**Background**

Custom moulders running mid-size horizontal presses still send operators through the safety gate to pick parts. They need a top-entry take-out robot: a three-axis servo machine that stands on the fixed platen, lifts the moulding out, tips it and sets it down beside the press. They buy through press dealers. Their own fitters look after the robot with hand tools.

**Goals**

- Carry 5 kg, gripper included, centred up to 100 mm from the tool face, and tip it through 90 degrees.
- From the middle of the foot, reach 900 mm forward over the mould and 1,500 mm sideways to the release point. Reach 850 mm below the platen's top face.
- Top speeds at the tool: 1.5 m/s sideways, 1.0 m/s forward, 3.0 m/s vertically.
- Spend no more than 2.5 s in the mould at 750 mm depth, gripping time excluded.
- Works cost up to €6,500 at 200 robots a year.

**Constraints**

- Foot: 250 mm square, four M16 bolts on a 205 mm square.
- Existing grippers: four M6 on 60 x 80 mm, two 6 mm dowels 60 mm apart, two gripper and two vacuum lines.
- Height above the platen up to 1,600 mm, length up to 3,300 mm, mass up to 350 kg.
- Moulds are changed by crane. Parked without a gripper, the robot may stand no more than 450 mm forward of the foot's middle.
- Supply: 220 V single phase, 2.5 kVA; air at 0.49 MPa. Oil mist, 5 to 40 °C.
- Press interface to EUROMAP 67; category 1 stop to IEC 60204-1. A stop must not drop the load.
- The maker is a sheet-metal and machining shop. Its deburring drum takes nothing over 300 mm; longer edges are finished by hand.

# The design

**What moves, and how far out it hangs**

I estimate 33 kg for the carriage, 33 kg for the crosswise member with its head, 16.8 kg for the arm and 5 kg for the load. That is 88 kg moving along the beam. At the release end the carriage's middle is 1.78 m from the foot's middle: 88 × 9.81 × 1.78 = 1.5 kN m. The frame, about 163 kg at 0.9 m, adds 1.4 kN m. The foot therefore sees about 3 kN m, and the two far bolts, 227 mm from the tipping edge, pull 3,000 / 0.227 / 2 = 6.6 kN each. M16 in grade 12.9, with a proof load of 152 kN, carries that easily.

**Going deep under a 1.6 m ceiling**

A one-piece arm is the simplest choice. But its top must still be inside its guides when it is down. The upper guide block ends 794 mm above the platen, so with 850 mm of travel the raised arm stands at 1,644 mm. That breaks the height limit.

The arm therefore telescopes: a middle stage travels 475 mm and an inner stage 475 mm more. A second vertical servo could drive the inner stage, but the cost aim rules it out. An endless 15 mm belt on the middle stage does it instead. One run is gripped on the head and the other on the inner stage, so the tool moves twice as far and twice as fast. If that belt breaks, a heel on the inner stage's carrier lands on a buffer. Falling 475 mm with its load, that stage brings 10 × 9.81 × 0.475 = 47 J, too much for such a buffer, and a break at full speed downward adds up to 10 × 3.0² / 2 = 45 J. The catch needs a shock absorber sized for both.

The arm cover's front is 93 mm wide. At 60 mm it would leave the belt's inner run open to the front. It ends 2 mm beside the inner stage, and the moving chain plate passes its edge at 3 mm.

**Leaving the crane its path**

A fixed cross rail with the arm running along it would stand 900 mm over the mould all the time. A ram that slides through the carriage can draw back. Parked, the foremost point is the tool plate's edge, 384 mm forward of the foot's middle. The price is a tail behind the beam.

The ram is a 6063 extrusion, 80 x 100 mm and 1,030 mm long, on two size 20 rails, with 700 mm of stroke.

**A beam that must not twist**

With the ram out, arm and load alone put 21.8 × 9.81 × 1.01 = 216 N m of torsion into the beam. Beyond the pedestal the carriage's middle overhangs by 355 mm. An open channel of 200 x 100 x 8 mm has a torsion constant of 400 × 8³ / 3 = 68,000 mm⁴. It would twist 0.014 rad and drop the tool 14 mm. A closed tube of the same size and wall has about 250 times that constant, so the beam is a steel tube.

The pedestal below it is a box of 6 mm plate. Welding bows the tube, so two flat bars are welded on top and milled afterwards. Of each 8 mm bar, 3 mm stays under the rail and a shoulder beside it sets the line.

**Three belt drives, one of them holding weight**

Racks would need grease above the mould. Steel-cord belts do not. Each of the three drives works on an open belt that is clamped at both ends.

| Axis | Motor, ratio | Belt travel per turn | Speed | Rated / peak force |
|---|---|---|---|---|
| Traverse | 750 W, 8:1 | 240 mm | 1.5 m/s | 475 / 1,425 N |
| Crosswise | 400 W, 8:1 | 160 mm | 1.0 m/s | 375 / 1,125 N |
| Lift | 750 W, 5:1 | 150 mm | 1.5 m/s, tool 3.0 | 475 / 1,425 N |

The lift belt feels the inner stage twice: (11.8 + 2 × 10) × 9.81 = 312 N. At the motor that is 312 × 0.0239 / 5 = 1.5 N m of its 2.4 N m. The spring-applied brake, at 3.2 N m, holds 670 N. It holds only through the lift belt, so two steel pins lock the raised arm while anyone works on that drive or under the arm. One goes through the belt stay on the head into the middle stage, the other through an ear of the lower stage plate into the inner stage. With the lift belt off, the first sees at most 312 × 16 / 50 = 100 MPa, which mild steel carries. Both are 8 mm thick and 31 mm long under the head. They come loose with the robot and aren't drawn below, so the packing list must name them. The arm is let down onto the first before a belt is opened. The second reaches only 4 mm into the inner stage and bears nothing until the doubling belt is slack, so a rubber ring in a groove under each head keeps the pins from sliding out.

With the arm raised, the hinge is 29 mm above the platen, so 750 mm of depth takes 390 mm of the middle stage. Covering that in 0.6 s needs 4.3 m/s². With the inner stage and load counting fourfold, the moving mass is 52 kg, so going up asks 52 × 4.3 + 312 = 536 N for a moment. That is well under the peak.

The idlers that wrap the belt round its pulley sit on overhung 12 mm pins. At an estimated 2,300 N, acting 24 mm from the plate, the root sees 55,000 / 170 = 325 MPa. Mild steel would yield, so these pins are quenched and tempered 42CrMo4. Fatigue at their shoulders has yet to be worked out. The gearboxes on traverse and lift have bearings for 4,200 N, against about 1,500 N from the belt.

**Tipping the load with plant air**

Upright, 5 kg centred 100 mm from the tool face hangs 128 mm from the hinge and asks 6.3 N m. A fourth servo would do it at a higher price. A 40 mm air cylinder pushes 616 N on a lever that is 18 mm at its weakest: 11 N m, or about 10 after friction. Lock-nutted screws set both end positions.

Rising in 0.6 s, the tool also accelerates at 8.7 m/s², and the same load then asks 5 × 18.5 × 0.128 = 11.8 N m. That is too much, so a full load this far out is raised in 0.9 s, which asks 8.7 N m. The pressure switch halts the cycle only under 0.4 MPa, where about 8 N m is left, so it must be set higher.

**Small buffers, so brake first**

The urethane buffers are 15 mm long and cannot take 88 kg at 1.5 m/s, which is 99 J. An end switch first brakes each axis to 250 mm/s. That leaves 88 × 0.25² / 2 = 2.8 J. In a power cut no end switch can do this, so the end stops need shock absorbers that take each axis at full speed. The lift's lower one must also catch both stages if the lift belt breaks at the top: 312 × 0.475 = 148 J, and up to 52 × 1.5² / 2 = 59 J more at full speed. The stroke they cost has to be worked out.

On a stop the drives brake at once and the flip valve shuts both cylinder ports, while grippers and vacuum keep their supply. After 0.3 s torque is cut and the brake closes. Two interlocks are wired: the mould is released only with the arm up or in the release zone, and the lift goes down only with the mould open or in that zone.

**Making 200 a year**

- Covers, cabinet and brackets are laser-cut and bent: no tools to pay off, and holes move freely.
- Ram and both stages are extruded. The dies give screw ports and thick rail floors along the whole length, and only seats and holes are machined.
- Uprights, collar, pivot block and flip bracket are milled from 6061. Patterns for castings would not pay at this number.
- The beam's nose is an ABS moulding from a simple two-plate tool.
- Small cut pieces go through the drum. Long covers have the edges of their flat blanks broken by hand on both sides, before bending.

Rails, blocks, servos, gearboxes, belts, chains, valves and cabinet electrics are bought.

**Getting wires and air to the wrist**

The length limit lets the cabinet hang on the beam's end, so cables run inside the tube. Three chains follow: beam to carriage, carriage to ram, ram to inner stage. The valves ride on the ram under a hood, so only six 6 mm tubes and three leads go down inside the arm.

**Order of fitting, and of repair**

The frame is welded, its pads milled, and it is painted. Rails, stops and traverse belt follow, then carriage plate, saddle and the two drives. Ram, head and arm are built on a bench and slid into their blocks. Covers, chains and cabinet come last.

For service, the traverse drive lifts out upwards with its idlers once the cover and the crosswise drive are off and the traverse belt is unclamped, and the ram stays in its blocks. The hood's left side unscrews by itself to reach the valves. The traverse belt is tightened from inside the cabinet.

**Verdicts, and where it is weak**

- Payload and tipping: met by calculation at 0.49 MPa, about 10 N m against 6.3 at rest and 8.7 while rising in 0.9 s.
- Forward reach: met, 1,033 mm. Sideways: met, 1,684 mm. Down: 949 mm with the plate flat and 921 mm at the hinge with it upright, to be confirmed once the lift's shock absorbers are chosen. The shock absorbers' stroke has yet to come off these: 133 mm forward, 184 mm sideways and 71 mm down are to spare, and 66 mm when parked. On the lift each millimetre counts twice at the tool, so only 35 mm can go at the bottom, and what goes at the top lowers the raised tool.
- Speeds: met at 3,000 rpm. Time in the mould: 1.8 s planned, 2.1 s with a full load 100 mm out; to be tested.
- Height about 1,405 mm, length about 2,955 mm, parked projection 384 mm, against 1,600, 3,300 and 450 mm: met.
- Mass: estimated at 260 kg, to be weighed. With 50 kg for cabinet, rails and chains, the group estimates above come to 296 kg, still inside 350.
- Foot 250 mm square with holes on 205 mm, gripper holes M6 on 60 x 80 mm with dowels 60 mm apart, two gripper and two vacuum lines: met.
- Supply: the motors total 1.9 kW at the shaft. Losses, power factor and the 24 V side come on top, so the draw has to be worked out against 2.5 kVA, then measured. Air: sized at 0.49 MPa.
- Oil mist and temperature: the fan blows outside air through a dust mat onto the electronics. The cabinet needs an oil-mist filter or closed cooling, and a heat sum for 40 °C; then to be tested.
- EUROMAP 67, category 1 stop and keeping hold of the load: wired and piped for; to be tested. The tool should stop within about 115 mm from full speed downward. At that 39 m/s² a full load held upright asks 5 × 49 × 0.128 = 31 N m and pushes the cylinder back, so lowering it upright needs gentler braking and a speed low enough for that.
- Hand-tool service: met by layout, to be tried on the first robot.
- Stopping each axis at its end in a power cut, and catching the arm if a belt breaks: missed. Stroke, length and mounting of each shock absorber have to be worked out, and whether stops, stage plate and screws bear its force. Over 25 mm the traverse's 99 J alone means 4 kN.
- Cost: not costed; due before release, against €6,500. The doubling belt, air flip and untooled sheet metal serve it.

Weak spots, the first three still open:

- In a power cut the brake alone needs more than 400 mm at the tool from full speed. The drive's dynamic brake shortens that, by an amount still to be calculated.
- The raised tool face is only level with the platen, so the gripper hangs below it. The press's gate must be lower still; the buyers have to be asked for its height.
- From behind, where the belt stay reaches in, and from the left above the inner stage, the doubling belt is open and relies on the cell's guarding. Unless the buyers confirm that, the arm needs further covers.
- Breaking the long blanks' edges by hand adds labour. Brushing would save it, but the shop has yet to set that up.

Open points, not in the model below yet:

- Holding up release: the shock absorbers at catch and end stops, and the cabinet's oil-mist protection.
- To be set: the pressure switch above 0.4 MPa, and speed and braking for lowering a full load upright.

design.py (build123d, millimetres) builds the pieces and their assembly, and ends with product, the parts list, where each made piece names the folder of its shop programs. Its other words: bodies: what moves as one, the first standing still; joins: how the copies of a body hold; joints: a tree, each at 0 in the pose drawn; stops: copies that meet at the end of a range; loops: pins that close a linkage; couples: gears, screws, belts and cables; cables: drawn only; order: each copy with the way it comes from, and how far; show: about six seconds of the product at work; stands: false if it is held, hung or bolted down; mounted: what a wall, door or bench holds; bends: pressed aside as the other moves; edge: stands at a table's edge; part_of: the larger machine; yearly: how many are made in a year; spec: the ratings, loads, sizes and flows of such a product; drives: what moves each axis; tools: tool points with their payload. Part 1 of 5:

FILE: design.py
"""Take-out robot for an injection moulding machine: traverse beam, sliding ram, two-stage lift arm and flip wrist."""

import math
from collections import namedtuple
from contextlib import contextmanager
from functools import cache
from itertools import product as every

from build123d import *


UP, DOWN = Rot(0, 0, 0), Rot(180, 0, 0)
FRONT, BACK = Rot(90, 0, 0), Rot(-90, 0, 0)
RIGHT, LEFT = Rot(0, 90, 0), Rot(0, -90, 0)


def pair(half, middle=0):
    return (middle - half, middle + half)


def seats(way, xs, ys, zs):
    """A pattern of hole mouths or screw seats, each with its z axis pointing out of the face."""
    return [Pos(*spot) * way for spot in every(*(v if isinstance(v, tuple) else (v,) for v in (xs, ys, zs)))]


def under(pattern, depth):
    return [seat * Pos(0, 0, -depth) for seat in pattern]


def behind(pattern, depth):
    return [seat * DOWN for seat in under(pattern, depth)]


def on(places, pattern):
    return [place * seat for place in (places if isinstance(places, list) else [places]) for seat in pattern]


def axes(origin, x, z):
    return Plane(origin, x, z).location


# ---- Fasteners and fits
PITCH = {3: 0.5, 4: 0.7, 5: 0.8, 6: 1, 8: 1.25, 10: 1.5}
CLEAR = {3: 3.4, 4: 4.5, 5: 5.5, 6: 6.6, 8: 9, 16: 17.5}
COUNTERBORE = {3: 6, 4: 7.5, 5: 9.5, 6: 11, 8: 14}
CAP_HEAD = {3: (5.5, 2.5), 4: (7, 3), 5: (8.5, 4), 6: (10, 5), 8: (13, 6), 16: (24, 14)}  # ISO 4762: head, key
BUTTON_HEAD = {4: (7.6, 2.2, 2.5), 5: (9.5, 2.75, 3)}  # ISO 7380: head, height, key
SUNK_HEAD = 2.24  # ISO 10642: head over thread
HEX_HEAD = {6: (10, 4)}  # ISO 4017, threaded up to the head: flats, height
NUT = {3: (5.5, 2.4), 4: (7, 3.2), 5: (8, 4.7), 6: (10, 5.2), 8: (13, 4), 10: (16, 8.4), 12: (14, 4), 16: (19, 4), 22: (27, 6), 25: (32, 6)}  # flats, height
STANDOFF_STUD = {3: 6, 5: 8}
CIRCLIP = {8: (7.6, 0.8), 10: (9.6, 1), 12: (11.5, 1)}  # DIN 471: groove, thickness
DOWEL_D, DOWEL_L = 8, 24
PEG_D, PEG_L, PEG_HOLE = 6, 16, 10  # the small dowel, and the depth of a blind hole for it
SLOT_PLAY, DOWEL_SLOT = 2, 14  # a dowel's slot is so much longer than wide (H8); its depth for the large dowel
EDGE_BREAK = 0.4  # cut edges that a hand meets: plates are chamfered, sheets too large to tumble are broken by hand
G_EIGHTH, G_PITCH = 9.73, 0.907  # ISO 228 G1/8
LEAD_IN, RUNNING, TIGHT, SQUEEZE = 0.5, 0.04, 0.02, 0.2
SKIN, SHEET, STRAP, STOUT = 1.5, 2, 4, 5  # sheet steel of covers, of trays, of brackets tapped M4 and M5
PLATE = 15  # aluminium plate
BUFFER_D, BUFFER_L, BUFFER_STUD = 15, 15, 10

# ---- Profile rails, sizes 20 and 15
Guide = namedtuple("Guide", "width height waist hole head sink top gap block_w block_l steel_l along across screw deep")
SIZE_20 = Guide(20, 17.5, 14.6, 6, 9.5, 8.5, 30, 4.6, 44, 77.5, 50.5, 36, 32, 5, 6)
SIZE_15 = Guide(15, 15, 11, 4.5, 7.5, 5.3, 28, 4.3, 34, 61.4, 39.4, 26, 26, 4, 5)
RAIL_PITCH, SEAT_PLAY = 60, 1  # rails and blocks lie against one flank of a milled seat, and so far from the other


def rail_holes(length):
    count = (length - 20) // RAIL_PITCH + 1
    return seats(UP, tuple(RAIL_PITCH * (k - (count - 1) / 2) for k in range(count)), 0, 0)


def block_holes(guide):
    return seats(UP, pair(guide.along / 2), pair(guide.across / 2), guide.top)


# ---- Belt drives: z = 0 is the plate's face on the belt's side, and the straight belt passes at -y
Belt = namedtuple("Belt", "pitch width back thick tooth root tip idler")  # idler: the smallest wheel that the steel cords allow on the belt's back
BELT_8M = Belt(8, 30, 1.5, 2.2, 3.4, 5.2, 2.6, 100)
BELT_5M = Belt(5, 25, 1.2, 1.8, 2, 3, 1.6, 60)
BELT_NARROW = BELT_5M._replace(width=15)
Gearbox = namedtuple("Gearbox", "size length pilot circle screw shaft key thread tap radial grams")  # radial: newtons that the output bearings carry at mid-shaft
GEAR_90, GEAR_70 = Gearbox(90, 100, 68, 80, 6, 22, 6, 8, 19, 4200, 3500), Gearbox(70, 80, 52, 62, 5, 16, 5, 5, 12, 2800, 1700)  # the thread in the shaft's end: DIN 332-2
Motor = namedtuple("Motor", "size length brake pilot circle screw shaft shaft_l")
MOTOR_750, MOTOR_400 = Motor(80, 105, 0, 70, 90, 5, 19, 35), Motor(60, 95, 0, 50, 70, 4, 14, 30)
MOTOR_BRAKED = MOTOR_750._replace(brake=40)
Drive = namedtuple("Drive", "belt teeth drop spread gear ratio motor")
TRAVERSE_DRIVE = Drive(BELT_8M, 30, 80, 92, GEAR_90, 8, MOTOR_750)
CROSS_DRIVE = Drive(BELT_5M, 32, 63, 49, GEAR_70, 8, MOTOR_400)
LIFT_DRIVE = Drive(BELT_5M, 30, 67, 46, GEAR_90, 5, MOTOR_BRAKED)
BELT_OFFSET = 24
PULLEY_L, PULLEY_FLANGE, KEY_L = 36, 1.5, 25
WASHER_D, WASHER_T, PULLEY_WASHER_T = 28, 5, 8
PILOT_L, SHAFT_HOLE, MOTOR_FLANGE, ADAPTER_L, ENCODER_L, PLUG_H = 3, 32, 8, 40, 28, 14
PULLEY_Z = pair(PULLEY_L / 2, BELT_OFFSET)
SHAFT_END, GEAR_TAP = PULLEY_Z[1] - 1, 12
IDLER_W, IDLER_PRESS = 34, 0.4  # an idler pushes the taut belt so far out of line
BEARING_BORE, BEARING_D, BEARING_W, BEARING_SPLIT = 12, 28, 8, 17.1  # 6001
PIN_FLANGE_D, PIN_COLLAR_D, PIN_THREAD, PIN_STUD_L, PIN_SEAT, PIN_RELIEF, PIN_END = 24, 16, 10, 26, 10, (7.8, 3), 3
CLAMP_HEAD, CLAMP_TEETH, CLAMP_UNDER, CLAMP_OVER, TAKE_UP = 21, 6, 10, 6, 13
CLAMP_RIM = {BELT_8M: 10, BELT_5M: 8.5}  # the lift belt's upper clamp passes the head plate however it is turned on its screw
CLAMP_SCREW = seats(LEFT, -CLAMP_HEAD, 0, 0)


def pitch_radius(belt, teeth):
    return belt.pitch * teeth / (2 * math.pi)


def idler_seats(drive):
    return seats(UP, pair(drive.spread), drive.belt.idler / 2 - drive.drop - IDLER_PRESS, 0)


def belt_loop(drive):
    """The angle from x at which the belt leaves the pulley, and the length that its loop adds to the straight run."""
    centre, radii = idler_seats(drive)[1].position, pitch_radius(drive.belt, drive.teeth) + drive.belt.back + drive.belt.idler / 2
    leave, span = math.atan2(centre.Y, centre.X) + math.acos(radii / centre.length), math.sqrt(centre.length**2 - radii**2)
    return math.degrees(leave), 2 * (radii * (math.pi / 2 - leave) + span - drive.spread)


def bolt_circle(way, circle, z):
    return seats(way, pair(circle / math.sqrt(8)), pair(circle / math.sqrt(8)), z)


def clamp_holes(belt):
    return seats(UP, (1.5 * belt.pitch, (CLAMP_TEETH - 1.5) * belt.pitch), pair(belt.width / 2 + 2.2), 0)


# ---- Pedestal and beam: x = 0 at the cabinet's end of the beam
BEAM_L, BEAM_W, BEAM_H, BEAM_R, BEAM_Z = 2490, 200, 100, 16, 470
BEAM_WALL = 8
BEAM = Pos(0, 0, BEAM_Z)
BEAM_TOP = BEAM_H / 2
FOOT_X, FOOT_W, FOOT_T, FOOT_HOLES = 343, 250, 20, 205
FOOT_BOLTS = seats(UP, pair(FOOT_HOLES / 2), pair(FOOT_HOLES / 2), FOOT_T)
TOP_X, TOP_L, TOP_T = 165, 1605, 20
TOP_WINDOW, TOP_WINDOW_PITCH = (360, 120), 390
WEB_TOP = BEAM_Z - BEAM_H / 2 - TOP_T
WEB_T, WEB_GAP = 6, 128
WEB = [(228, FOOT_T), (466, FOOT_T), (543, 177, 150), (1725, 349, 60), (1760, WEB_TOP), (178, WEB_TOP)]
WEB_WINDOWS = [(652, 332, 145, 77), (1033, 347, 116, 47)]  # middle and size
WINDOW_R = 16
WEB_TAPS_X, WEB_TAPS_Z = (290, 395, 500), 243
BELLY, BELLY_RADII = [(461, FOOT_T), (540, 181.5), (1722, 353.5), (1751.5, 396.6)], (155, 50)
WALLS_X, RIBS_X = (238, 420), (850, 1300)
END_PLATE_T, CABLE_WAY, CABLE_EXIT_X = 12, (80, 36), 1230
BEAM_EXIT, WAY_R = Pos(CABLE_EXIT_X, BEAM_W / 2) * BACK, 12
NOSE_WALL, NOSE_TONGUE, NOSE_PLAY, DRAFT = 3, 18, 0.15, 1

# ---- Traverse, from the beam's axis
TRAVERSE_RANGE = (-165, 1575)
RAIL_Y, TRAVERSE_RAIL_L, TRAVERSE_RAIL_X = 70, 2250, 1257
PAD_BAR, PAD_SEAT, PAD_SHOULDER = (25, 8), 3, 3  # a welded-on bar, and what stays of it under and beside the rail
PAD_Y = (-SIZE_20.width / 2 - SEAT_PLAY, PAD_BAR[0] - SIZE_20.width / 2 - SEAT_PLAY)
RAIL_PADS = [Pos(TRAVERSE_RAIL_X, -RAIL_Y, BEAM_TOP), Pos(TRAVERSE_RAIL_X, RAIL_Y, BEAM_TOP) * Rot(0, 0, 180)]
TRAVERSE_RAILS = seats(UP, TRAVERSE_RAIL_X, pair(RAIL_Y), BEAM_TOP + PAD_SEAT)
STOP_L, STOP_W, STOP_H, STOP_TUNNEL, STOP_POST = 48, 160, 22, (52, 15), (17, 40, 43)
NEAR_STOP_L = 32  # leaves the belt clamp its take-up
STOPS = [Pos(130, 0, BEAM_TOP) * Rot(0, 0, 180), Pos(2384, 0, BEAM_TOP)]
NEAR_STOP_SCREWS, FAR_STOP_SCREWS = (seats(UP, pair(length / 4, length / 2), pair(45), STOP_H) for length in (NEAR_STOP_L, STOP_L))
STOP_SCREWS = on(STOPS[0], NEAR_STOP_SCREWS) + on(STOPS[1], FAR_STOP_SCREWS)
STOP_BUFFER = seats(LEFT, 0, 0, STOP_POST[2] - BUFFER_D / 2)
ANCHOR_SCREWS = seats(UP, (24, 40), pair(BELT_8M.width / 2 + 2.7), STOP_H)
ANCHOR_H = 12
TRAVERSE_BELT_L, TRAVERSE_CLAMP_HEAD = 2384, 28  # the clamp can be drawn 15 mm, nearly two teeth
TRAVERSE_BELT = Pos(STOPS[1].position.X + STOP_L - TRAVERSE_BELT_L, 0, BEAM_TOP + STOP_TUNNEL[1] - BELT_8M.thick)
DOG_L, DOG_W, DOG_T, ZONE_L, TRACK_Y = 120, 16, 5, 400, 32
ZONE_CAMS = seats(UP, (365, 2155), -TRACK_Y, BEAM_TOP)  # over the mould up to traverse 230, whose edge is home; clear of the press from 1180 on
DOGS = seats(UP, (208, 2185), TRACK_Y, BEAM_TOP)  # each end switch is on for the last 105 mm before its buffer
DOG_SCREWS, ZONE_SCREWS = seats(UP, pair(40), 0, DOG_T), seats(UP, (-175, 0, 175), 0, DOG_T)
TRAY_X, TRAY_L, TRAY_Y, TRAY_Z, TRAY_W, TRAY_H = 1180, 1100, 195, -138, 80, 28
HANGERS_X, HANGER_W, HANGER_T, HANGER_TOP = (1330, 2242), 26, 6, 30
HANGER_SCREWS = seats(BACK, 0, BEAM_W / 2 + HANGER_T, pair(18))
TRAY_SCREWS = seats(UP, 0, pair(25, TRAY_Y), TRAY_Z + SHEET)

# ---- Carriage, from the middle of its four blocks
DECK_SEAT = 4
DECK_SEATS = [(-RAIL_Y - SIZE_20.block_w / 2 - SEAT_PLAY, SIZE_20.block_w / 2 - RAIL_Y), pair(SIZE_20.block_w / 2 + SEAT_PLAY, RAIL_Y)]  # the front blocks set the line
CARRIAGE = BEAM * Pos(550, 0, BEAM_TOP + PAD_SEAT + SIZE_20.top - DECK_SEAT)
TRAVERSE_BLOCKS = seats(UP, pair(180), pair(RAIL_Y), DECK_SEAT - SIZE_20.top)
DECK_SCREWS, DECK_SINK = under(on(TRAVERSE_BLOCKS, block_holes(SIZE_20)), DECK_SEAT - PLATE), 6
COVER_X, COVER_Y, COVER_TOP, COVER_R, COVER_HEM = (-28, 240), (-100, 292), 195, 150, 3
SKIRT = [(-100, -5), (90, 17), (240, 29)]  # y where the lower edge steps, and its height
VENTS_Y, VENT_SLOTS, VENT_PITCH, VENT_W, VENT_Z = (-24, 162), 21, 6, 3, (34, 66)
COVER_WAY, COVER_CABLES = (142, 344), (22, 174)  # open below, so that the cover lifts off its cables
COVER_EXIT = axes((COVER_X[0], -15, PLATE), (0, -1, 0), (-1, 0, 0))
DECK_X, DECK_Y = (-235, COVER_X[1] - SKIN), (COVER_Y[0] + SKIN, 240)
DECK_CABLE_WAY = (150, TRAY_Y, 70, 56)
TRAVERSE_PULLEY_X, TRAVERSE_PULLEY_Z = 80, 66
TRAVERSE_AXIS = Pos(TRAVERSE_PULLEY_X, BELT_OFFSET, TRAVERSE_PULLEY_Z) * FRONT
IDLER_WAY, UPRIGHT_W, UPRIGHT_HEAD, UPRIGHT_SHOULDER = (282, 40), 216, 96, -10
TRAVERSE_UPRIGHT_SCREWS = seats(BACK, pair(66), UPRIGHT_SHOULDER, -PLATE / 2)
TRAVERSE_UPRIGHT_DOWELS = seats(FRONT, pair(48), PLATE - TRAVERSE_PULLEY_Z, -PLATE / 2)
UPRIGHT_GRIP = TRAVERSE_PULLEY_Z + UPRIGHT_SHOULDER - PLATE
RAM_X, CROSS_BELT_X, CROSS_PULLEY_Y, CROSS_PULLEY_Z = -170, 65, -36, 146
CROSS_AXIS = axes((RAM_X + CROSS_BELT_X + BELT_OFFSET, CROSS_PULLEY_Y, CROSS_PULLEY_Z), (0, -1, 0), (-1, 0, 0))
CROSS_UPRIGHT_FRONT = COVER_Y[0] - SKIN
SADDLE_X, SADDLE_Y, SADDLE_T = (-250, CROSS_AXIS.position.X), (-155, 145), 24
SADDLE_BAR, SADDLE_SEAT, SADDLE_SINK = (170, 25), 2, 11
SADDLE_TOP = PLATE + SADDLE_T
SADDLE_FLOOR = SADDLE_TOP - SADDLE_SEAT
CROSS_UPRIGHT_SCREWS = seats(DOWN, (-8, 21, 50), PLATE + SADDLE_T / 2 - CROSS_PULLEY_Z, -PLATE)
SADDLE_SCREWS = seats(UP, pair(30, RAM_X), (-40, 10), SADDLE_FLOOR) + seats(UP, pair(55, RAM_X), 120, SADDLE_TOP)
SADDLE_DOWELS = seats(UP, RAM_X, (-28, 130), PLATE)
RAM_RAIL_X = 25
SADDLE_SEAT_X = (RAM_X - RAM_RAIL_X - SIZE_20.block_w / 2 - SEAT_PLAY, RAM_X + RAM_RAIL_X + SIZE_20.block_w / 2)
RAM_BLOCKS = seats(Rot(0, 0, 90) * DOWN, pair(RAM_RAIL_X, RAM_X), (-115, 105), SADDLE_FLOOR + SIZE_20.top)
RAM_BLOCK_SCREWS = under(on(RAM_BLOCKS, block_holes(SIZE_20)), SADDLE_SEAT - SADDLE_T)
POST_L, POST_H, POST_SLANT, BUFFER_X = 30, 45, 30, -65
POSTS = seats(UP, RAM_X + BUFFER_X, (-138, 78), SADDLE_TOP)  # each buffer can give 11 mm before anything else meets
POST_SCREWS = seats(DOWN, 0, pair(8), 0)
CLEAT_L, CLEAT_H = 140, 20
CLEAT = Pos(DECK_X[1] - PLATE / 2, -25, PLATE)
CLEAT_SCREWS = seats(UP, 0, pair(12), CLEAT_H)
SKIRT_SCREWS = seats(RIGHT, PLATE / 2 + SKIN, pair(59), CLEAT_H / 2)
COVER_SCREWS = seats(FRONT, (-15, 215), COVER_Y[0], PLATE / 2 + 1)
SENSOR_L, SENSOR_W, SENSOR_HEAD, SENSOR_HEAD_L, SENSOR_GAP = 55, 18, 22, 20, 2
SENSOR_SCREWS, SENSOR_SINK = seats(UP, (-46, -28), 0, SENSOR_W), 3
LEFTWARD = Rot(0, 180, 0)
RELEASE_SENSOR, MOULD_SENSOR = Pos(DECK_X[1] - 1, -TRACK_Y) * DOWN, Pos(DECK_X[0] + 8, -TRACK_Y) * LEFTWARD
END_SENSORS = [Pos(0, 2 * TRACK_Y) * MOULD_SENSOR, Pos(110, TRACK_Y) * DOWN]
DECK_SENSORS = [RELEASE_SENSOR, MOULD_SENSOR, *END_SENSORS]  # each of the four can reach one cam or dog only
LEAD_HOLE, LEAD_HOLE_D = Pos(-SENSOR_L - 18, 0, 0), 9
LEADS_HOLE, LEADS_HOLE_D = Pos(-48, 38), 14
CROSS_SENSOR = axes((-48, CROSS_UPRIGHT_FRONT - STRAP, 113), (-1, 0, 0), (0, -1, 0))
SENSOR_PAD_W, SENSOR_PAD_ROOT = 30, CROSS_SENSOR.position.X - CROSS_AXIS.position.X
SENSOR_PAD_WINDOW = (9, 20)  # passes the belt stay's finger when the ram runs onto its buffer
SENSOR_PAD_SCREWS = seats(UP, SENSOR_PAD_ROOT - PLATE / 2, pair(9), 0)
CROSS_END_RISE = 35
CROSS_END_SENSOR = Pos(-228, -40, SADDLE_TOP + CROSS_END_RISE) * Rot(0, 0, -90)
CROSS_END_POSTS = under(on(CROSS_END_SENSOR, SENSOR_SCREWS), SENSOR_W + CROSS_END_RISE)
BOARD_T, BOARD_RISE, BOARD_RIM, SOCKET_H = 1.6, 10, 5, 8
JUNCTION_BOARD, RELAY_BOARD = (100, 50), (140, 110)
JUNCTION_SOCKETS = seats(UP, -19, (16, -16), 0) + seats(UP, (14, 31), (15, 0, -15), 0)  # trunk in, trunk out, six sensors
RELAY_SOCKETS = {
    "supply": Pos(-52, 46), "brake": Pos(-37, 46), "beacon": Pos(-25, 46), "descent": Pos(-13, 46), "outputs": Pos(16, 46), "inputs": Pos(44, 46),
    "press": Pos(-33, -46), "stop": Pos(22, -46), "gate": Pos(49, -46),
}
DECK_BOARD = Pos(4, 120, PLATE) * Rot(0, 0, 90)
TROUGH_X, TROUGH_Y, TROUGH_L, TROUGH_Z, TROUGH_W, TROUGH_H = -80, 62, 530, 156, 72, 46
STAND_Y, STAND_W, STAND_FOOT, STAND_SHELF = 180, 110, 36, 46
STAND = Pos(TROUGH_X + TROUGH_W / 2, STAND_Y, PLATE)
STAND_SCREWS = seats(UP, -26, pair(25), STOUT)
TROUGH_SCREWS = seats(UP, (-TROUGH_W / 2, -14), pair(45), TROUGH_Z - PLATE + SHEET)

# ---- Ram, from the middle of its front lower edge
CROSS_STROKE = 700  # all that the ram and its chain allow
RAM_NOSE_Y = -170
RAM_SEAT, RAM_SEAT_X = 2, (RAM_RAIL_X - SIZE_20.width / 2, RAM_RAIL_X + SIZE_20.width / 2 + SEAT_PLAY)  # both rails lie against the rib between them
RAM_SEATS = [RAM_SEAT_X, (-RAM_SEAT_X[1], -RAM_SEAT_X[0])]
RAM_Z = SADDLE_FLOOR + SIZE_20.top - RAM_SEAT
RAM = CARRIAGE * Pos(RAM_X, RAM_NOSE_Y, RAM_Z)
RAM_W, RAM_H, RAM_L, RAM_RAIL_L = 80, 100, 1030, 1025
RAM_WALL, RAM_FLOOR, RAM_CORNER, RAM_PORT_X, RAM_PORT_Z = 5, 16, 14, 33, (16, 93)
RAM_PORTS = seats(FRONT, pair(RAM_PORT_X), 0, RAM_PORT_Z)
RAM_DOWELS = seats(FRONT, pair(RAM_PORT_X), 0, 29)  # they set the arm plumb
RAM_RAILS = seats(Rot(0, 0, 90) * DOWN, pair(RAM_RAIL_X), RAM_RAIL_L / 2, RAM_SEAT)
RAM_DOGS = seats(LEFT * Rot(0, 0, 90), -RAM_W / 2, (130, 850), 26)  # the end switch is on for the last 50 mm each way
CROSS_BELT_L = 925
CROSS_BELT_Z = CROSS_PULLEY_Z - CROSS_DRIVE.drop - BELT_5M.thick - RAM_Z
CROSS_BELT = Pos(CROSS_BELT_X, CLAMP_HEAD, CROSS_BELT_Z) * Rot(0, 0, 90)
LUG_SIZE, LUG_REACH, TENSION_LUG_L = (32, 20, 42), 25, 32
LUG_SCREWS, TENSION_LUG_SCREWS = (seats(UP, pair(9), 0, length) for length in (LUG_SIZE[2], TENSION_LUG_L))
TAIL_Y = CROSS_BELT_L + 2 * CLAMP_HEAD + TAKE_UP + LUG_SIZE[1] / 2
TAIL_LUGS = [Pos(RAM_W / 2, TAIL_Y, CROSS_BELT_Z) * RIGHT, Pos(-RAM_W / 2, TAIL_Y, CROSS_BELT_Z) * LEFT]
TAIL_CAP = Pos(0, RAM_L - RAM_H, RAM_H)
TAIL_CAP_SCREWS = seats(UP, pair(18), -16, SKIN)
HOOD_X, HOOD_L, HOOD_Z, HOOD_R, HOOD_BROW = (-7, 136), 256, (140, 324), 90, 200
HOOD_MOUTH = (20, 85)  # degrees of the hood's curve between which the chain's cables enter
HOOD_SCREWS_Y, HOOD_SCREW_Z = (55, 210), 160
HOOD_SCREWS = seats(LEFT, HOOD_X[0], HOOD_SCREWS_Y, HOOD_SCREW_Z), seats(RIGHT, HOOD_X[1], HOOD_SCREWS_Y, HOOD_SCREW_Z)
HOOD_SPACER, HOOD_SPACER_L, SPACER_TAP = Pos(HOOD_X[1] - SKIN, HOOD_SCREWS_Y[0], 292) * RIGHT, HOOD_X[1] - HOOD_X[0] - 2 * SKIN, 10
SPACER_ENDS = [UP] + behind([UP], HOOD_SPACER_L)
HOOD_TIES = under(on(HOOD_SPACER, SPACER_ENDS), -SKIN)  # right, left
HOOD_WAY, HOOD_WAY_Y, HOOD_WAY_Z = (110, 220), 130, 225  # open below, so that the side lifts off its cables
HOOD_EXIT = axes((HOOD_X[0], HOOD_WAY_Y, HOOD_Z[0]), (0, -1, 0), (-1, 0, 0))
DISPLAY_W, DISPLAY_BEZEL, DISPLAY_DEPTH = 30, 40, 22
DISPLAYS = seats(RIGHT, HOOD_X[1], 27, (196, 262))
SILENCER_D, SILENCER_H, EJECTOR_THREAD, EJECTOR_NECK = 19, 60, 16, 10
EJECTORS = seats(UP, (74, 112), 22, HOOD_Z[1])
EJECTOR_W, EJECTOR_Y, EJECTOR_H, EJECTOR_NOZZLE = 20, (-12, 92), 24, 1.3
EJECTOR_INLET = Pos(0, EJECTOR_Y[1], -SKIN - 8) * BACK
EJECTOR_SUCTION, EJECTOR_GAUGE = seats(DOWN, 0, (66, 54), -SKIN - EJECTOR_H)
SHELF_L, SHELF_LIP, SHELF_FRONT = 380, 30, 44
SHELF_TOP = HOOD_Z[0] + STRAP
SHELF_SCREWS = seats(BACK, (14, 105), STRAP, 174)
SHELF_POSTS = seats(UP, 18, (170, 350), RAM_H)
VALVES = Pos(80, 122, SHELF_TOP)
VALVE_BASE, VALVE_PITCH, VALVE_H = (90, 120, 20), 19, 27
VALVE_SCREWS = seats(UP, pair(35), pair(54), VALVE_BASE[2])
VALVES_Y = tuple(VALVE_PITCH * k for k in range(-2, 3))
VALVE_PORTS = seats(UP, (-10, -28), VALVES_Y, VALVE_BASE[2] + VALVE_H)
VALVE_INLET, VALVE_SOCKET = Pos(0, 54, VALVE_BASE[2]), Pos(28, 38, VALVE_BASE[2] + VALVE_H)
HEAD_BOARD = Pos(68, 220, SHELF_TOP)
MAST_X, MAST_Y, MAST_TOP, MAST_SHELF_L = (56, 126), (260, 380), 295, 36
MAST_SCREWS = seats(DOWN, (72, 108), (280, 360), HOOD_Z[0])
MAST_TIES, MAST_TIE_D = seats(RIGHT, MAST_X[1], 305, (162, 238)), 9

# ---- Head and arm, from the head plate's front face on the arm's centre line, level with the lift pulley
LIFT_STROKE = 475  # the wrist goes twice as far
ARM = RAM * Pos(72, -PLATE, 76)
ALONG_Z, ALONG_Z_BACK = axes((0, 0, 0), (0, 0, 1), (0, -1, 0)), axes((0, 0, 0), (0, 0, 1), (0, 1, 0))
HEAD_RIGHT, HEAD_Z, HEAD_BOSS = 44, (-105, 110), (40, 123)
HEAD_DOWELS = behind(on(ARM.inverse() * RAM, RAM_DOWELS), 0)
HEAD_STEPS = [(-183, HEAD_Z[1]), (-183, 85), (-218, 56), (-253, 56), (-253, HEAD_Z[0])]
LIFT_PULLEY_X = -169
LIFT_AXIS = Pos(LIFT_PULLEY_X, 0, 0) * ALONG_Z
LIFT_BLOCKS = seats(ALONG_Z_BACK, 0, -SIZE_20.top, (-60, 65))
HEAD_BUFFERS = seats(UP, 0, PLATE / 2, HEAD_BOSS[1]) + seats(DOWN, 0, PLATE / 2, HEAD_Z[0]) + seats(BACK, -139, PLATE, -80)
GUARD_DEPTH, GUARD_RIGHT, GUARD_RIM_END = 70, -45, -118
GUARD_POSTS = seats(FRONT, -124, 0, (-83, 88))
LIFT_SENSOR = Pos(-106, -GUARD_DEPTH, 166) * ALONG_Z
SENSOR_BAR_X, SENSOR_BAR_Z = (-134, -88), (-93, 106)
MIDDLE_W, MIDDLE_D, MIDDLE_L, MIDDLE_Z = 60, 48, 910, -295
MIDDLE_WALL, MIDDLE_PAD, MIDDLE_PORT, MIDDLE_SEAT = (5, 5), (50, 12.5), (20, 17), 1.5
MIDDLE_FRONT = MIDDLE_SEAT - SIZE_20.top - MIDDLE_D
MIDDLE = Pos(0, MIDDLE_FRONT + MIDDLE_D / 2, MIDDLE_Z)
MIDDLE_PORTS = seats(UP, pair(MIDDLE_PORT[0]), pair(MIDDLE_PORT[1]), MIDDLE_L)
LIFT_RAIL_L, STAGE_RAIL_L = 700, 880
LIFT_RAIL = Pos(0, MIDDLE_D / 2 - MIDDLE_SEAT, 545) * ALONG_Z_BACK
STAGE_RAIL = Pos(0, MIDDLE_SEAT - MIDDLE_D / 2, 445) * ALONG_Z
LIFT_SEAT_X, STAGE_SEAT_X = ((-guide.width / 2, guide.width / 2 + SEAT_PLAY) for guide in (SIZE_20, SIZE_15))
LIFT_SEAT_Z, LIFT_SEAT_R = 185, 6  # the seat ends above the stop lug
LIFT_END_SENSOR = Pos(-MIDDLE_W / 2 - DOG_T - SENSOR_GAP - SENSOR_HEAD / 2, 0, 105) * ALONG_Z
LIFT_DOGS = seats(LEFT, -MIDDLE_W / 2, 0, (380, 835))  # the end switch is on for the last 60 mm up and the last 80 mm down
LIFT_DOG_L, LIFT_DOG_Y = 100, (-8, 48)
LIFT_DOG_NOSE, LIFT_DOG_NOSE_Y = 20, 20  # the track that the switch reads runs on behind the flag
LIFT_LUG = Pos(0, MIDDLE_D / 2, 163) * BACK
FLAG_X, FLAG_Y, FLAG_H = LIFT_SENSOR.position.X + SENSOR_HEAD / 2 + SENSOR_GAP, (-44, -27, 16), 26
FLAG = Pos(0, 0, 446)
FLAG_SCREWS = seats(LEFT, -MIDDLE_W / 2 - STRAP, pair(7), 0)
STAGE_PLATE_T = 12
STAGE_ARM_X, STAGE_ARM_R = 36, 10  # the inner edge of the plate's arm under the pulley pillar, and the radius at its root
STAGE_TAIL_Y = 11  # the plate's tail meets a buffer on the head plate, and passes the valve hood at 4 mm
CATCH, CATCH_RIM = Pos(0, -98, STAGE_PLATE_T), 8  # a buffer on the lower stage plate catches the inner stage if its belt fails
LIFT_BELT_L = 855
LIFT_BELT = axes((LIFT_PULLEY_X + LIFT_DRIVE.drop + BELT_5M.thick, -BELT_OFFSET, MIDDLE_Z + CLAMP_HEAD), (0, 0, 1), (-1, 0, 0))
CARRIER_SIZE, CARRIER_Z = (40, 8, 226), 310
CARRIER = Pos(0, MIDDLE_FRONT + MIDDLE_SEAT - SIZE_15.top, CARRIER_Z)
CARRIER_HEEL = (12, 20)  # lands on that buffer
STAGE_BLOCKS = seats(ALONG_Z, 0, SIZE_15.top, pair(60))
CARRIER_SCREWS = seats(BACK, 0, 0, pair(104) + pair(16))
INNER_W, INNER_D, INNER_L, INNER_Z = 50, 35, 914, -484
INNER_WALL, INNER_PAD, INNER_PORT = (5, 4), (30, 9), (9, 13)
INNER_Y = CARRIER.position.Y - CARRIER_SIZE[1] - INNER_D / 2
INNER = Pos(0, INNER_Y, INNER_Z)
INNER_PORTS = seats(UP, pair(INNER_PORT[0]), pair(INNER_PORT[1]), INNER_L)
INNER_DOWELS = seats(DOWN, 0, pair(INNER_PORT[1]), 0)
TUBE_WAY_D, TUBE_IN_Z, TUBE_OUT_Z = 22, 804, 34
TUBE_WAYS = seats(LEFT, -INNER_W / 2, 0, (TUBE_OUT_Z, TUBE_IN_Z)) + seats(RIGHT, INNER_W / 2, 0, TUBE_OUT_Z)
ELBOW_PLATE = [(24, -44), (24, 44), (-28, 44), (-40, 38), (-82, 38, 3), (-82, 84), (-132, 84), (-132, 24), (-92, -22), (-30, -22, 3), (-30, -44)]
ELBOW, ELBOW_T = Pos(0, -INNER_D / 2, TUBE_IN_Z), 6
ELBOW_SCREWS = seats(FRONT, 0, -ELBOW_T, (-32, 32))
DOUBLER_TEETH, DOUBLER_SPAN, DOUBLER_W, DOUBLER_COLLAR, GRIP_SHIM = 40, 825, 20, 3, 3
DOUBLER_R = pitch_radius(BELT_NARROW, DOUBLER_TEETH) + BELT_NARROW.back
DOUBLER_X = INNER_W / 2 + GRIP_SHIM + DOUBLER_R
PILLAR_W, PILLAR_H, PILLAR_AXIS, PILLAR_PACKER, PILLAR_SHIM = 40, 52, 38, 6, 0.5
DOUBLER_Z = MIDDLE_Z + PILLAR_AXIS
PILLAR_Y = INNER_Y + DOUBLER_W / 2 + DOUBLER_COLLAR
PILLARS = [Pos(DOUBLER_X, PILLAR_Y, DOUBLER_Z) * FRONT, Pos(DOUBLER_X, PILLAR_Y, DOUBLER_Z + DOUBLER_SPAN) * FRONT * Rot(0, 0, 180)]
PILLAR_SCREWS = seats(FRONT, pair(12), -PILLAR_AXIS, -PLATE / 2)
GRIP_SIZE = (60, 32, 8)
GRIP_SCREWS = seats(DOWN, pair(20), pair(10.5), -GRIP_SIZE[2])
INNER_GRIP = axes((DOUBLER_X - DOUBLER_R + BELT_NARROW.thick, INNER_Y, DOUBLER_Z + 550), (0, 0, 1), (-1, 0, 0))
HEAD_GRIP = axes((DOUBLER_X + DOUBLER_R - BELT_NARROW.thick, INNER_Y, DOUBLER_Z + 190), (0, 0, 1), (1, 0, 0))
STAY_Z, STAY_DOG = (-100, 100), (76, -36, -20)  # at home the finger reaches past the middle of the switch's face
STAY_BENDS_Y = (-52, -102)
GUSSET_Y, GUSSET_H, GUSSET_RUN, GUSSET_R = -29, 45, (6, 58), 20  # the stay's arm deepens from the grip to its root, over this run of the slanted leg
STAY_SCREWS = seats(RIGHT, HEAD_RIGHT + STRAP, PLATE / 2, (-85, 5, 65))
NOSE_GUARD_X, NOSE_GUARD_END, NOSE_GUARD_Z, NOSE_GUARD_SLOT, NOSE_GUARD_SLOT_Y = (24, HEAD_RIGHT - 1), 99, (-62, 62), 36, 66
NOSE_GUARD_SCREWS = seats(BACK, 32, PLATE + SKIN, (-30, 35))
SLEEVE_X, SLEEVE_Y = (27, 120), (-148, -92)  # the front closes the doubling belt's inner run and passes the chain plate at 3 mm
SLEEVE_Z = (MIDDLE_Z - STAGE_PLATE_T, MIDDLE_Z + MIDDLE_L + STAGE_PLATE_T)
SLEEVE_SCREWS = seats(RIGHT, SLEEVE_X[1], (-136, -104), STAGE_PLATE_T / 2)
STAGE_PLATES = seats(UP, 0, 0, (SLEEVE_Z[0], MIDDLE_Z + MIDDLE_L))
LOCK_HOLE, LOCK_DEPTH = 8.5, 16  # for two loose pins, 8 mm thick and 31 mm long, that hold the raised arm during service
HEAD_LOCK = seats(RIGHT, HEAD_RIGHT + STRAP, -34.75, -20)
STAGE_LOCK_X, STAGE_LOCK_FRONT, STAGE_LOCK_PLAY = (-52, -28), -132, 1.5  # the doubling belt sets the inner stage's height, so its hole is wider
STAGE_LOCK = seats(LEFT, STAGE_LOCK_X[0], -122, STAGE_PLATE_T / 2)

# ---- Wrist, from the middle of the cylinder's upper face
COLLAR_SIZE = (76, 60, 30)
COLLAR_DOWELS = behind(INNER_DOWELS, COLLAR_SIZE[2])
WRIST = ARM * INNER * Pos(0, 0, -COLLAR_SIZE[2])
CYLINDER_W, CYLINDER_L, CYLINDER_HOLES, CYLINDER_STROKE, ROD_D, ROD_OUT, PORT_INSET = 54.5, 85, 38, 40, 12, 7, 8.2  # ISO 21287, bore 40
STROKE_SPARE, ROD_TAP = 1, 16  # the stop screws hold the piston so far off each end
ROD_END = Pos(0, 0, -CYLINDER_L - ROD_OUT - STROKE_SPARE) * DOWN
CYLINDER_SEAT, CYLINDER_LIP = pair(CYLINDER_W / 2 + 0.05), 1.5  # collar and pivot block are clocked on the cylinder between two lips
CYLINDER_PORTS = seats(LEFT, -CYLINDER_W / 2, 0, (-PORT_INSET, PORT_INSET - CYLINDER_L))
THROTTLE_MOUTH = Pos(0, 20, 11) * BACK
REED_D, REED_L = 4, 18
REEDS = seats(UP, CYLINDER_W / 2 - 2.5, -10, -24) + seats(UP, CYLINDER_W / 2 - 2.5, -4, -62)
FORK_W, FORK_T, LUG_W, LUG_R, NECK_T = 54, 10, 26, 10, 15
FORK_SCREWS = seats(DOWN, pair(CYLINDER_HOLES / 2), pair(CYLINDER_HOLES / 2), -CYLINDER_L - FORK_T)
EYE_Z, EYE_D, EYE_W, EYE_L = -106, 18, 9, 25  # DIN 444 LB M8, threaded up to the eye
PIVOT_Y, PIVOT_D, LINK_PIN_D, LINK_L, LINK_W, LINK_BUSH_D = -20, 10, 8, 22, 16, 10
LEVER = CYLINDER_STROKE / 2 - STROKE_SPARE  # the lever's pin lies so far behind the pivot, and so far above it: on both stops the links stand nearly in line with the rod
LINK_LEAN = math.degrees(math.asin((PIVOT_Y + LEVER) / LINK_L))
PIVOT_Z = EYE_Z - LINK_L * math.cos(math.radians(LINK_LEAN)) - LEVER
PIVOT = WRIST * Pos(0, PIVOT_Y, PIVOT_Z)
BUSH_D, BUSH_L, BUSH_FLANGE = 12, 12, (18, 1)
FLIP_W, FLIP_L, FLIP_GAP, FLIP_BASE = 44, 56, 28.2, (-22, -14)
PIN_HEAD, FLIP_GRIP, EYE_GRIP = 3, FLIP_W + 0.1, EYE_W + 2 * STOUT + 0.4
PIN_PRESS, PIN_PRESS_L = 0.03, 7  # pivot and lever pin are tight in the cheek under their heads, and turn in bushes only
FLIP_TOP = LEVER + 12
FLAT_STOP = Pos(18, 0, -CYLINDER_L - FORK_T) * DOWN  # a lock-nutted screw meets the bracket's cheek
UPRIGHT_STOP = Pos(0, PIVOT_Y - LUG_R, PIVOT_Z + 36) * FRONT  # another meets the tool plate
TOOL_SIZE, TOOL_HOLES = (80, 100, 6), (60, 80)
TOOL = PIVOT * Pos(0, 0, FLIP_BASE[0] - TOOL_SIZE[2])
TOOL_SCREWS = seats(DOWN, pair(8), pair(20), 0)
COUPLER_X, COUPLER_W = (-10, 86), 32
COUPLER = Pos(COLLAR_SIZE[0] / 2, 10, -STOUT)
COUPLER_SCREWS = seats(DOWN, -5, pair(9), 0)
UNIONS = seats(UP, (20, 38, 56, 74), 0, STOUT)
UNION_THREAD, UNION_Z = 12, (-20, 12)
TOOL_SOCKET, TOOL_SOCKET_Z, SOCKET_EAR = Pos(14, -24, STOUT), (-14, 20), 24

# ---- Cabinet, from the middle of its floor's width, in line with the beam
CABINET_W, CABINET_H, CABINET_FRONT = 400, 545, -230
CABINET_BACK = 140
BRACKET_T, BRACKET_Y, BRACKET_Z = 12, (-80, 110), (-126, 120)
CABINET = Pos(-BRACKET_T - CABINET_W / 2, 0, 175)
BRACKET_SCREWS = seats(LEFT, -BRACKET_T, pair(62), pair(24))
STIFFENERS, STIFFENER_Z, STIFFENER_LIP = seats(UP, -BRACKET_T - SKIN, 0, (-110, 104)), (-12, 22), 28
STIFFENER_SCREWS = seats(LEFT, -STRAP, (-55, 15, 85), 0)
CABINET_SCREWS = on(STIFFENERS, STIFFENER_SCREWS)
TENSION_SCREW = seats(LEFT, -BRACKET_T, 0, TRAVERSE_BELT.position.Z)
ROOF, DOOR = Pos(0, 0, CABINET_H) * Rot(0, 180, 0), Pos(0, CABINET_FRONT, CABINET_H / 2) * BACK
SHELL_STUD, DOOR_STUD, STUD_L = Pos(CABINET_W / 2 - SKIN, -140, 260) * LEFT, Pos(120, CABINET_FRONT + SKIN, 260) * BACK, 10  # earth
FRAME_EARTH, PANEL_EARTH = seats(LEFT, -BRACKET_T - SKIN, -20, -60), seats(UP, 155, -110, 0)
PAN_H, PAN_LAP, PAN_R = 35, 10, 6
DOOR_DEPTH, DOOR_GAP, GASKET_T, GASKET_SQUEEZE, GASKET_RIM = 18, 4, 6, 2, 2.5
MOUTH_Y = CABINET_FRONT + DOOR_DEPTH + GASKET_T - GASKET_SQUEEZE
SHELL_Z, DOOR_Z = pair(CABINET_H / 2 - PAN_H + PAN_LAP, CABINET_H / 2), pair(CABINET_H / 2 - PAN_H - DOOR_GAP, CABINET_H / 2)
OPENING_X, OPENING_H = (-182, 170), 430
HINGE_W, HINGE_H, HINGE_PIN, LEAF_H, LEAF_T, LEAF_REACH = 12, 64, 4, 30, 6, 34
JAMB_X = CABINET_W / 2 - SKIN
DOOR_X = (3 - CABINET_W / 2, JAMB_X - HINGE_W - 3)
HINGES = seats(UP, JAMB_X - HINGE_W / 2, CABINET_FRONT - LEAF_T, pair(160, CABINET_H / 2))
HINGE_EYES, HINGE_EYE_H = on(HINGES, seats(UP, 0, 0, pair((HINGE_H + LEAF_H) / 4))), (HINGE_H - LEAF_H) / 2 - 0.2
HINGE_SCREWS = seats(RIGHT, HINGE_W / 2 + SKIN, (11.5, 20.5), 0)
LEAF_SCREWS = seats(BACK, -24, LEAF_T + SKIN, pair(8))
LATCH = Pos(-171, CABINET_FRONT, CABINET_H / 2) * FRONT
LATCH_SIZE, LATCH_AXIS, LATCH_BARREL = (30, 138, 8), 45, 18
LATCH_SCREWS = seats(DOWN, 0, (-55, 20), -SKIN)
CAM_Z, CAM_T, SPINDLE_D, SPINDLE_SQUARE = CABINET_FRONT - MOUTH_Y - SKIN, 4, 12, 8
GLAND_THREAD, GLAND_H = 25, 30
GLANDS = seats(RIGHT, CABINET_W / 2, -152, (76, 114, 152))
BEACON = Pos(-28, -100, CABINET_H)
BEACON_D, BEACON_BASE, BEACON_H, BEACON_BUSH = 56, 90, 157, 14
BEACON_SCREWS = seats(DOWN, pair(18), 0, -SKIN)
RESISTOR = Pos(CABINET_W / 2 - SKIN, 12, 129) * LEFT
RESISTOR_SIZE = (40, 160, 20)
RESISTOR_SCREWS = seats(DOWN, 0, (-71, 0, 71), -SKIN)
FAN_W, FAN_T, FAN_HUB, DUST_FILTER_T = 120, 25, 42, 5
FAN_SCREWS = seats(DOWN, pair(52.5), pair(52.5), -SKIN)
GRILLES = [Pos(SKIN - CABINET_W / 2, y, z) * RIGHT for y, z in ((-90, 130), (40, 420))]  # air in, air out
FAN = GRILLES[0] * Pos(0, 0, DUST_FILTER_T)
PANEL_SIZE, PANEL_RISE = (330, 410), 10
PANEL = Pos(0, CABINET_BACK - SKIN - PANEL_RISE - STRAP, CABINET_H / 2) * FRONT
PANEL_SCREWS = seats(UP, pair(155), (-195, 10), 0) + seats(UP, 35, 195, 0)
EAR_L, EAR_T = 12, 4
SERVO_DRIVE_SIZE, CONTROLLER_SIZE, SUPPLY_SIZE, FILTER_SIZE = (55, 150, 150), (105, 150, 60), (97, 129, 30), (50, 75, 40)
SERVO_DRIVES = seats(UP, (-130, -65, 0), 112, 0)
CONTROLLER, LINE_FILTER = Pos(105, 112, 0), Pos(118, -145, 0)
SUPPLY, RELAYS = Pos(-82, -45, 0) * Rot(0, 0, 90), Pos(76, -35, 0)
DIN_RAIL, DIN_L, DIN_W, DIN_H = Pos(-35, -150, 0), 230, 35, 7.5  # EN 60715
DIN_SCREWS = seats(UP, pair(107), 0, 1)
BREAKER_SIZE, CONTACTOR_SIZE, SAFETY_SIZE, TERMINALS_SIZE = (36, 82, 70), (45, 77, 86), (22.5, 96, 110), (72, 50, 44)
DIN_UNITS = seats(UP, (-83, -41.5, -7, 16.5, 65), 0, 0)
AIR_UNIT_DROP = 32
AIR_UNIT = Pos(sum(WEB_TAPS_X[:2]) / 2, WEB_GAP / 2 + WEB_T, WEB_TAPS_Z - AIR_UNIT_DROP)
AIR_UNIT_W, AIR_MODULE, AIR_BORE = 52, 40, 8
AIR_INLET = Pos(-AIR_UNIT_W / 2 - AIR_MODULE, STRAP + AIR_UNIT_W / 2) * LEFT
AIR_OUTLET = Pos(AIR_UNIT_W / 2 + AIR_MODULE, STRAP + AIR_UNIT_W / 2) * RIGHT
AIR_SWITCH = Pos((AIR_UNIT_W + AIR_MODULE) / 2, STRAP + AIR_UNIT_W / 2 + 45) * BACK
AIR_UNIT_SCREWS = seats(BACK, pair((WEB_TAPS_X[1] - WEB_TAPS_X[0]) / 2), STRAP, AIR_UNIT_DROP)

# ---- Cable chains: each starts along x from its first pin and bends toward y
Link = namedtuple("Link", "name pitch height width bar swing end hole")
WIDE, NARROW = Link("Wide chain", 45, 35, 60, 26, 41, 45, (33, 15)), Link("Narrow chain", 32, 25, 45, 22, 35, 38, (28, 10))
CHEEK, CHAIN_BAR, CHAIN_FOOT, CHAIN_PIN, CHAIN_PLAY = 3, 2, 3, 10, 0.1
Chain = namedtuple("Chain", "name link start count bend reach rise camber first last inner_foot")
WIDE_AXIS, NARROW_AXIS = WIDE.height / 2 + CHAIN_FOOT, NARROW.height / 2 + CHAIN_FOOT
TRAVERSE_CHAIN_AT = BEAM * Pos(1440, TRAY_Y, TRAY_Z + SHEET + WIDE_AXIS) * FRONT
CROSS_CHAIN_AT = RAM * axes((TROUGH_X - RAM_X, 305, MAST_TOP + WIDE_AXIS), (0, 1, 0), (-1, 0, 0))
LIFT_CHAIN_AT = ARM * axes((-106, PLATE + NARROW_AXIS, 125), (0, 0, 1), (1, 0, 0))
TRAVERSE_RISE = CARRIAGE.position.Z - WIDE_AXIS - TRAVERSE_CHAIN_AT.position.Z
CROSS_RISE = CROSS_CHAIN_AT.position.Z - CARRIAGE.position.Z - TROUGH_Z - SHEET - WIDE_AXIS
LIFT_RISE = PLATE - INNER_Y + INNER_D / 2
TRAVERSE_CHAIN = Chain("traverse chain", WIDE, TRAVERSE_CHAIN_AT, 31, 4.5, -645, TRAVERSE_RISE, 0.6, "frame", "carriage", False)
CROSS_CHAIN = Chain("crosswise chain", WIDE, CROSS_CHAIN_AT, 21, 4.5, -25, CROSS_RISE, 0, "ram", "carriage", True)
LIFT_CHAIN = Chain("lift chain", NARROW, LIFT_CHAIN_AT, 30, 8, 285, LIFT_RISE, 0, "ram", "inner stage", True)


def chain_ends(chain):
    return [chain.start * (DOWN if chain.inner_foot else UP), chain.start * Pos(chain.reach, chain.rise) * Rot(0, 0, 180)]


def end_screws(link, side):
    return seats(BACK, side * link.hole[0], CHAIN_BAR - link.height / 2, pair(link.hole[1]))


def chain_holes(chain, end, datum):
    """The holes that the first (0) or last (1) bracket of a chain needs in the piece whose datum is given."""
    return on(datum.inverse() * chain_ends(chain)[end], under(end_screws(chain.link, 2 * end - 1), CHAIN_BAR + CHAIN_FOOT))


def ear_screws(size):
    return seats(UP, 0, pair((size[1] + EAR_L) / 2), EAR_T)


def board_holes(size):
    return seats(UP, pair(size[0] / 2 - BOARD_RIM) + (0,) * (size[0] > 120), pair(size[1] / 2 - BOARD_RIM), 0)


# ======== Features

CUT = Mode.SUBTRACT
STANDING, HANGING = (Align.CENTER, Align.CENTER, Align.MIN), (Align.CENTER, Align.CENTER, Align.MAX)


def outline(corners):
    """A polygon; a third number rounds that corner."""
    with BuildSketch() as sketch:
        Polygon(*[corner[:2] for corner in corners], align=None)
        for u, v, radius in (corner for corner in corners if len(corner) == 3):
            fillet(sketch.vertices().sort_by_distance((u, v, 0))[0], radius)
    return sketch.sketch


def rounded(us, vs, radius):
    with BuildSketch() as sketch:
        with Locations((sum(us) / 2, sum(vs) / 2)):
            RectangleRounded(us[1] - us[0], vs[1] - vs[0], radius)
    return sketch.sketch

def folded(points, thickness, radii=None):
    """The section of a bent sheet that lies to the left of the points; inside radii are one thickness unless given."""
    points = [Vector(point) for point in points]
    ways = [(b - a).normalized() for a, b in zip(points, points[1:])]
    near, far = [], []
    for point, a, b, radius in zip(points, ways[:1] + ways, ways + ways[-1:], [0, *(radii or [thickness] * (len(points) - 2)), 0]):
        other = point + Vector(-a.Y - b.Y, a.X + b.X) * (thickness / (1 + a.dot(b)))
        left = a.cross(b).Z > 0
        near.append((point.X, point.Y, radius + thickness * left)[: 3 if radius else 2])
        far.append((other.X, other.Y, radius + thickness * (not left))[: 3 if radius else 2])
    return outline(near + far[::-1])


def prism(sketch, axis, span, mode=Mode.ADD):
    """Extrudes a sketch in (y, z), (x, z) or (x, y) over a span of the axis X, Y or Z."""
    plane, way = {"X": (Plane.YZ, Vector(1, 0, 0)), "Y": (Plane.XZ, Vector(0, 1, 0)), "Z": (Plane.XY, Vector(0, 0, 1))}[axis]
    extrude(Pos(way * span[0]) * (plane * sketch), amount=span[1] - span[0], dir=way, mode=mode)


def block(xs, ys, zs, mode=Mode.ADD):
    with Locations((min(xs), min(ys), min(zs))):
        Box(abs(xs[1] - xs[0]), abs(ys[1] - ys[0]), abs(zs[1] - zs[0]), align=Align.MIN, mode=mode)


def disc(diameter, zs, mode=Mode.ADD, place=UP):
    with Locations(place * Pos(0, 0, min(zs))):
        Cylinder(diameter / 2, abs(zs[1] - zs[0]), align=STANDING, mode=mode)


def hexagon(flats, zs, mode=Mode.ADD):
    with BuildSketch() as sketch:
        RegularPolygon(flats / 2, 6, major_radius=False)
    prism(sketch.sketch, "Z", zs, mode)


def turned(profile):
    """Revolves a profile of (diameter, z) about z."""
    revolve(Plane.XZ * outline([(diameter / 2, z) for diameter, z in profile]), Axis.Z)


def drill(pattern, diameter, depth):
    with Locations(*pattern):
        Cylinder(diameter / 2, depth, align=HANGING, mode=CUT)


def tap(pattern, thread, depth):
    """Blind tapped holes, drilled three pitches deeper. A thread that goes through is drawn as a plain hole of its size."""
    drill(pattern, round(thread - PITCH[thread] + 0.01, 1), depth + 3 * PITCH[thread])
    drill(pattern, thread, depth)


def counterbore(pattern, thread, sink, depth):
    drill(pattern, CLEAR[thread], depth)
    drill(pattern, COUNTERBORE[thread], sink)


def countersink(pattern, thread, depth):
    drill(pattern, CLEAR[thread], depth)
    with Locations(*pattern):
        Cone(thread / 2, SUNK_HEAD * thread / 2, (SUNK_HEAD - 1) * thread / 2, align=HANGING, mode=CUT)


def fit_bore(pattern, diameter, depth):
    """Reamed or bored holes with a lead-in."""
    drill(pattern, diameter, depth)
    with Locations(*pattern):
        Cone(diameter / 2, diameter / 2 + LEAD_IN, LEAD_IN, align=HANGING, mode=CUT)


def dowel_slot(pattern, width):
    """The mouth of a slot round the second of two dowels, pointing at the first."""
    first, second = pattern
    with BuildSketch(Plane(second.position, first.position - second.position, second.z_axis.direction)) as mouth:
        SlotCenterToCenter(SLOT_PLAY, width)
    return mouth.sketch


def hole_and_slot(pattern, diameter, depth, slot_depth=PEG_HOLE):
    """Seats for two dowels: the reamed hole locates, and the slot clocks without binding on their distance."""
    fit_bore(pattern[:1], diameter, depth)
    extrude(dowel_slot(pattern, diameter), amount=-slot_depth, mode=CUT)
    with BuildPart() as lead_in:
        extrude(dowel_slot(pattern, diameter + 2 * LEAD_IN), amount=LEAD_IN, both=True)
        chamfer(lead_in.faces().sort_by(pattern[1].z_axis)[0].edges(), LEAD_IN)
    add(lead_in.part, mode=CUT)


def cable_way(size=CABLE_WAY, middle=(0, 0), grown=0):
    return rounded(pair(size[0] / 2 + grown, middle[0]), pair(size[1] / 2 + grown, middle[1]), WAY_R + grown)


def tooth_grooves(belt, start, count):
    """Grooves across the face z = 0 for a belt's teeth."""
    with Locations(*[(start + (k + 0.5) * belt.pitch, 0, 0) for k in range(count)]):
        Box(belt.root + 0.2, 3 * belt.width, belt.tooth + 0.1, align=HANGING, mode=CUT)


# ======== Frame


def make_foot():
    with BuildPart() as foot:
        prism(rounded(pair(FOOT_W / 2), pair(FOOT_W / 2), 8), "Z", (0, FOOT_T))
        drill(FOOT_BOLTS, CLEAR[16], FOOT_T)
    return foot.part


def make_pedestal_side():
    with BuildPart() as side:
        prism(outline(WEB), "Y", (0, WEB_T))
        for x, z, length, height in WEB_WINDOWS:
            prism(rounded(pair(length / 2, x), pair(height / 2, z), WINDOW_R), "Y", (0, WEB_T), CUT)
        drill(seats(FRONT, WEB_TAPS_X, 0, WEB_TAPS_Z), 6, WEB_T)
    return side.part


def bulkhead(height):
    with BuildPart() as plate:
        block((0, WEB_T), pair(WEB_GAP / 2), (-height, 0))
    return plate.part


def belly_top(x):
    (x0, z0), (x1, z1) = BELLY[1:3]
    slope = (z1 - z0) / (x1 - x0)
    return z0 + slope * (x - x0) + WEB_T * math.hypot(1, slope)
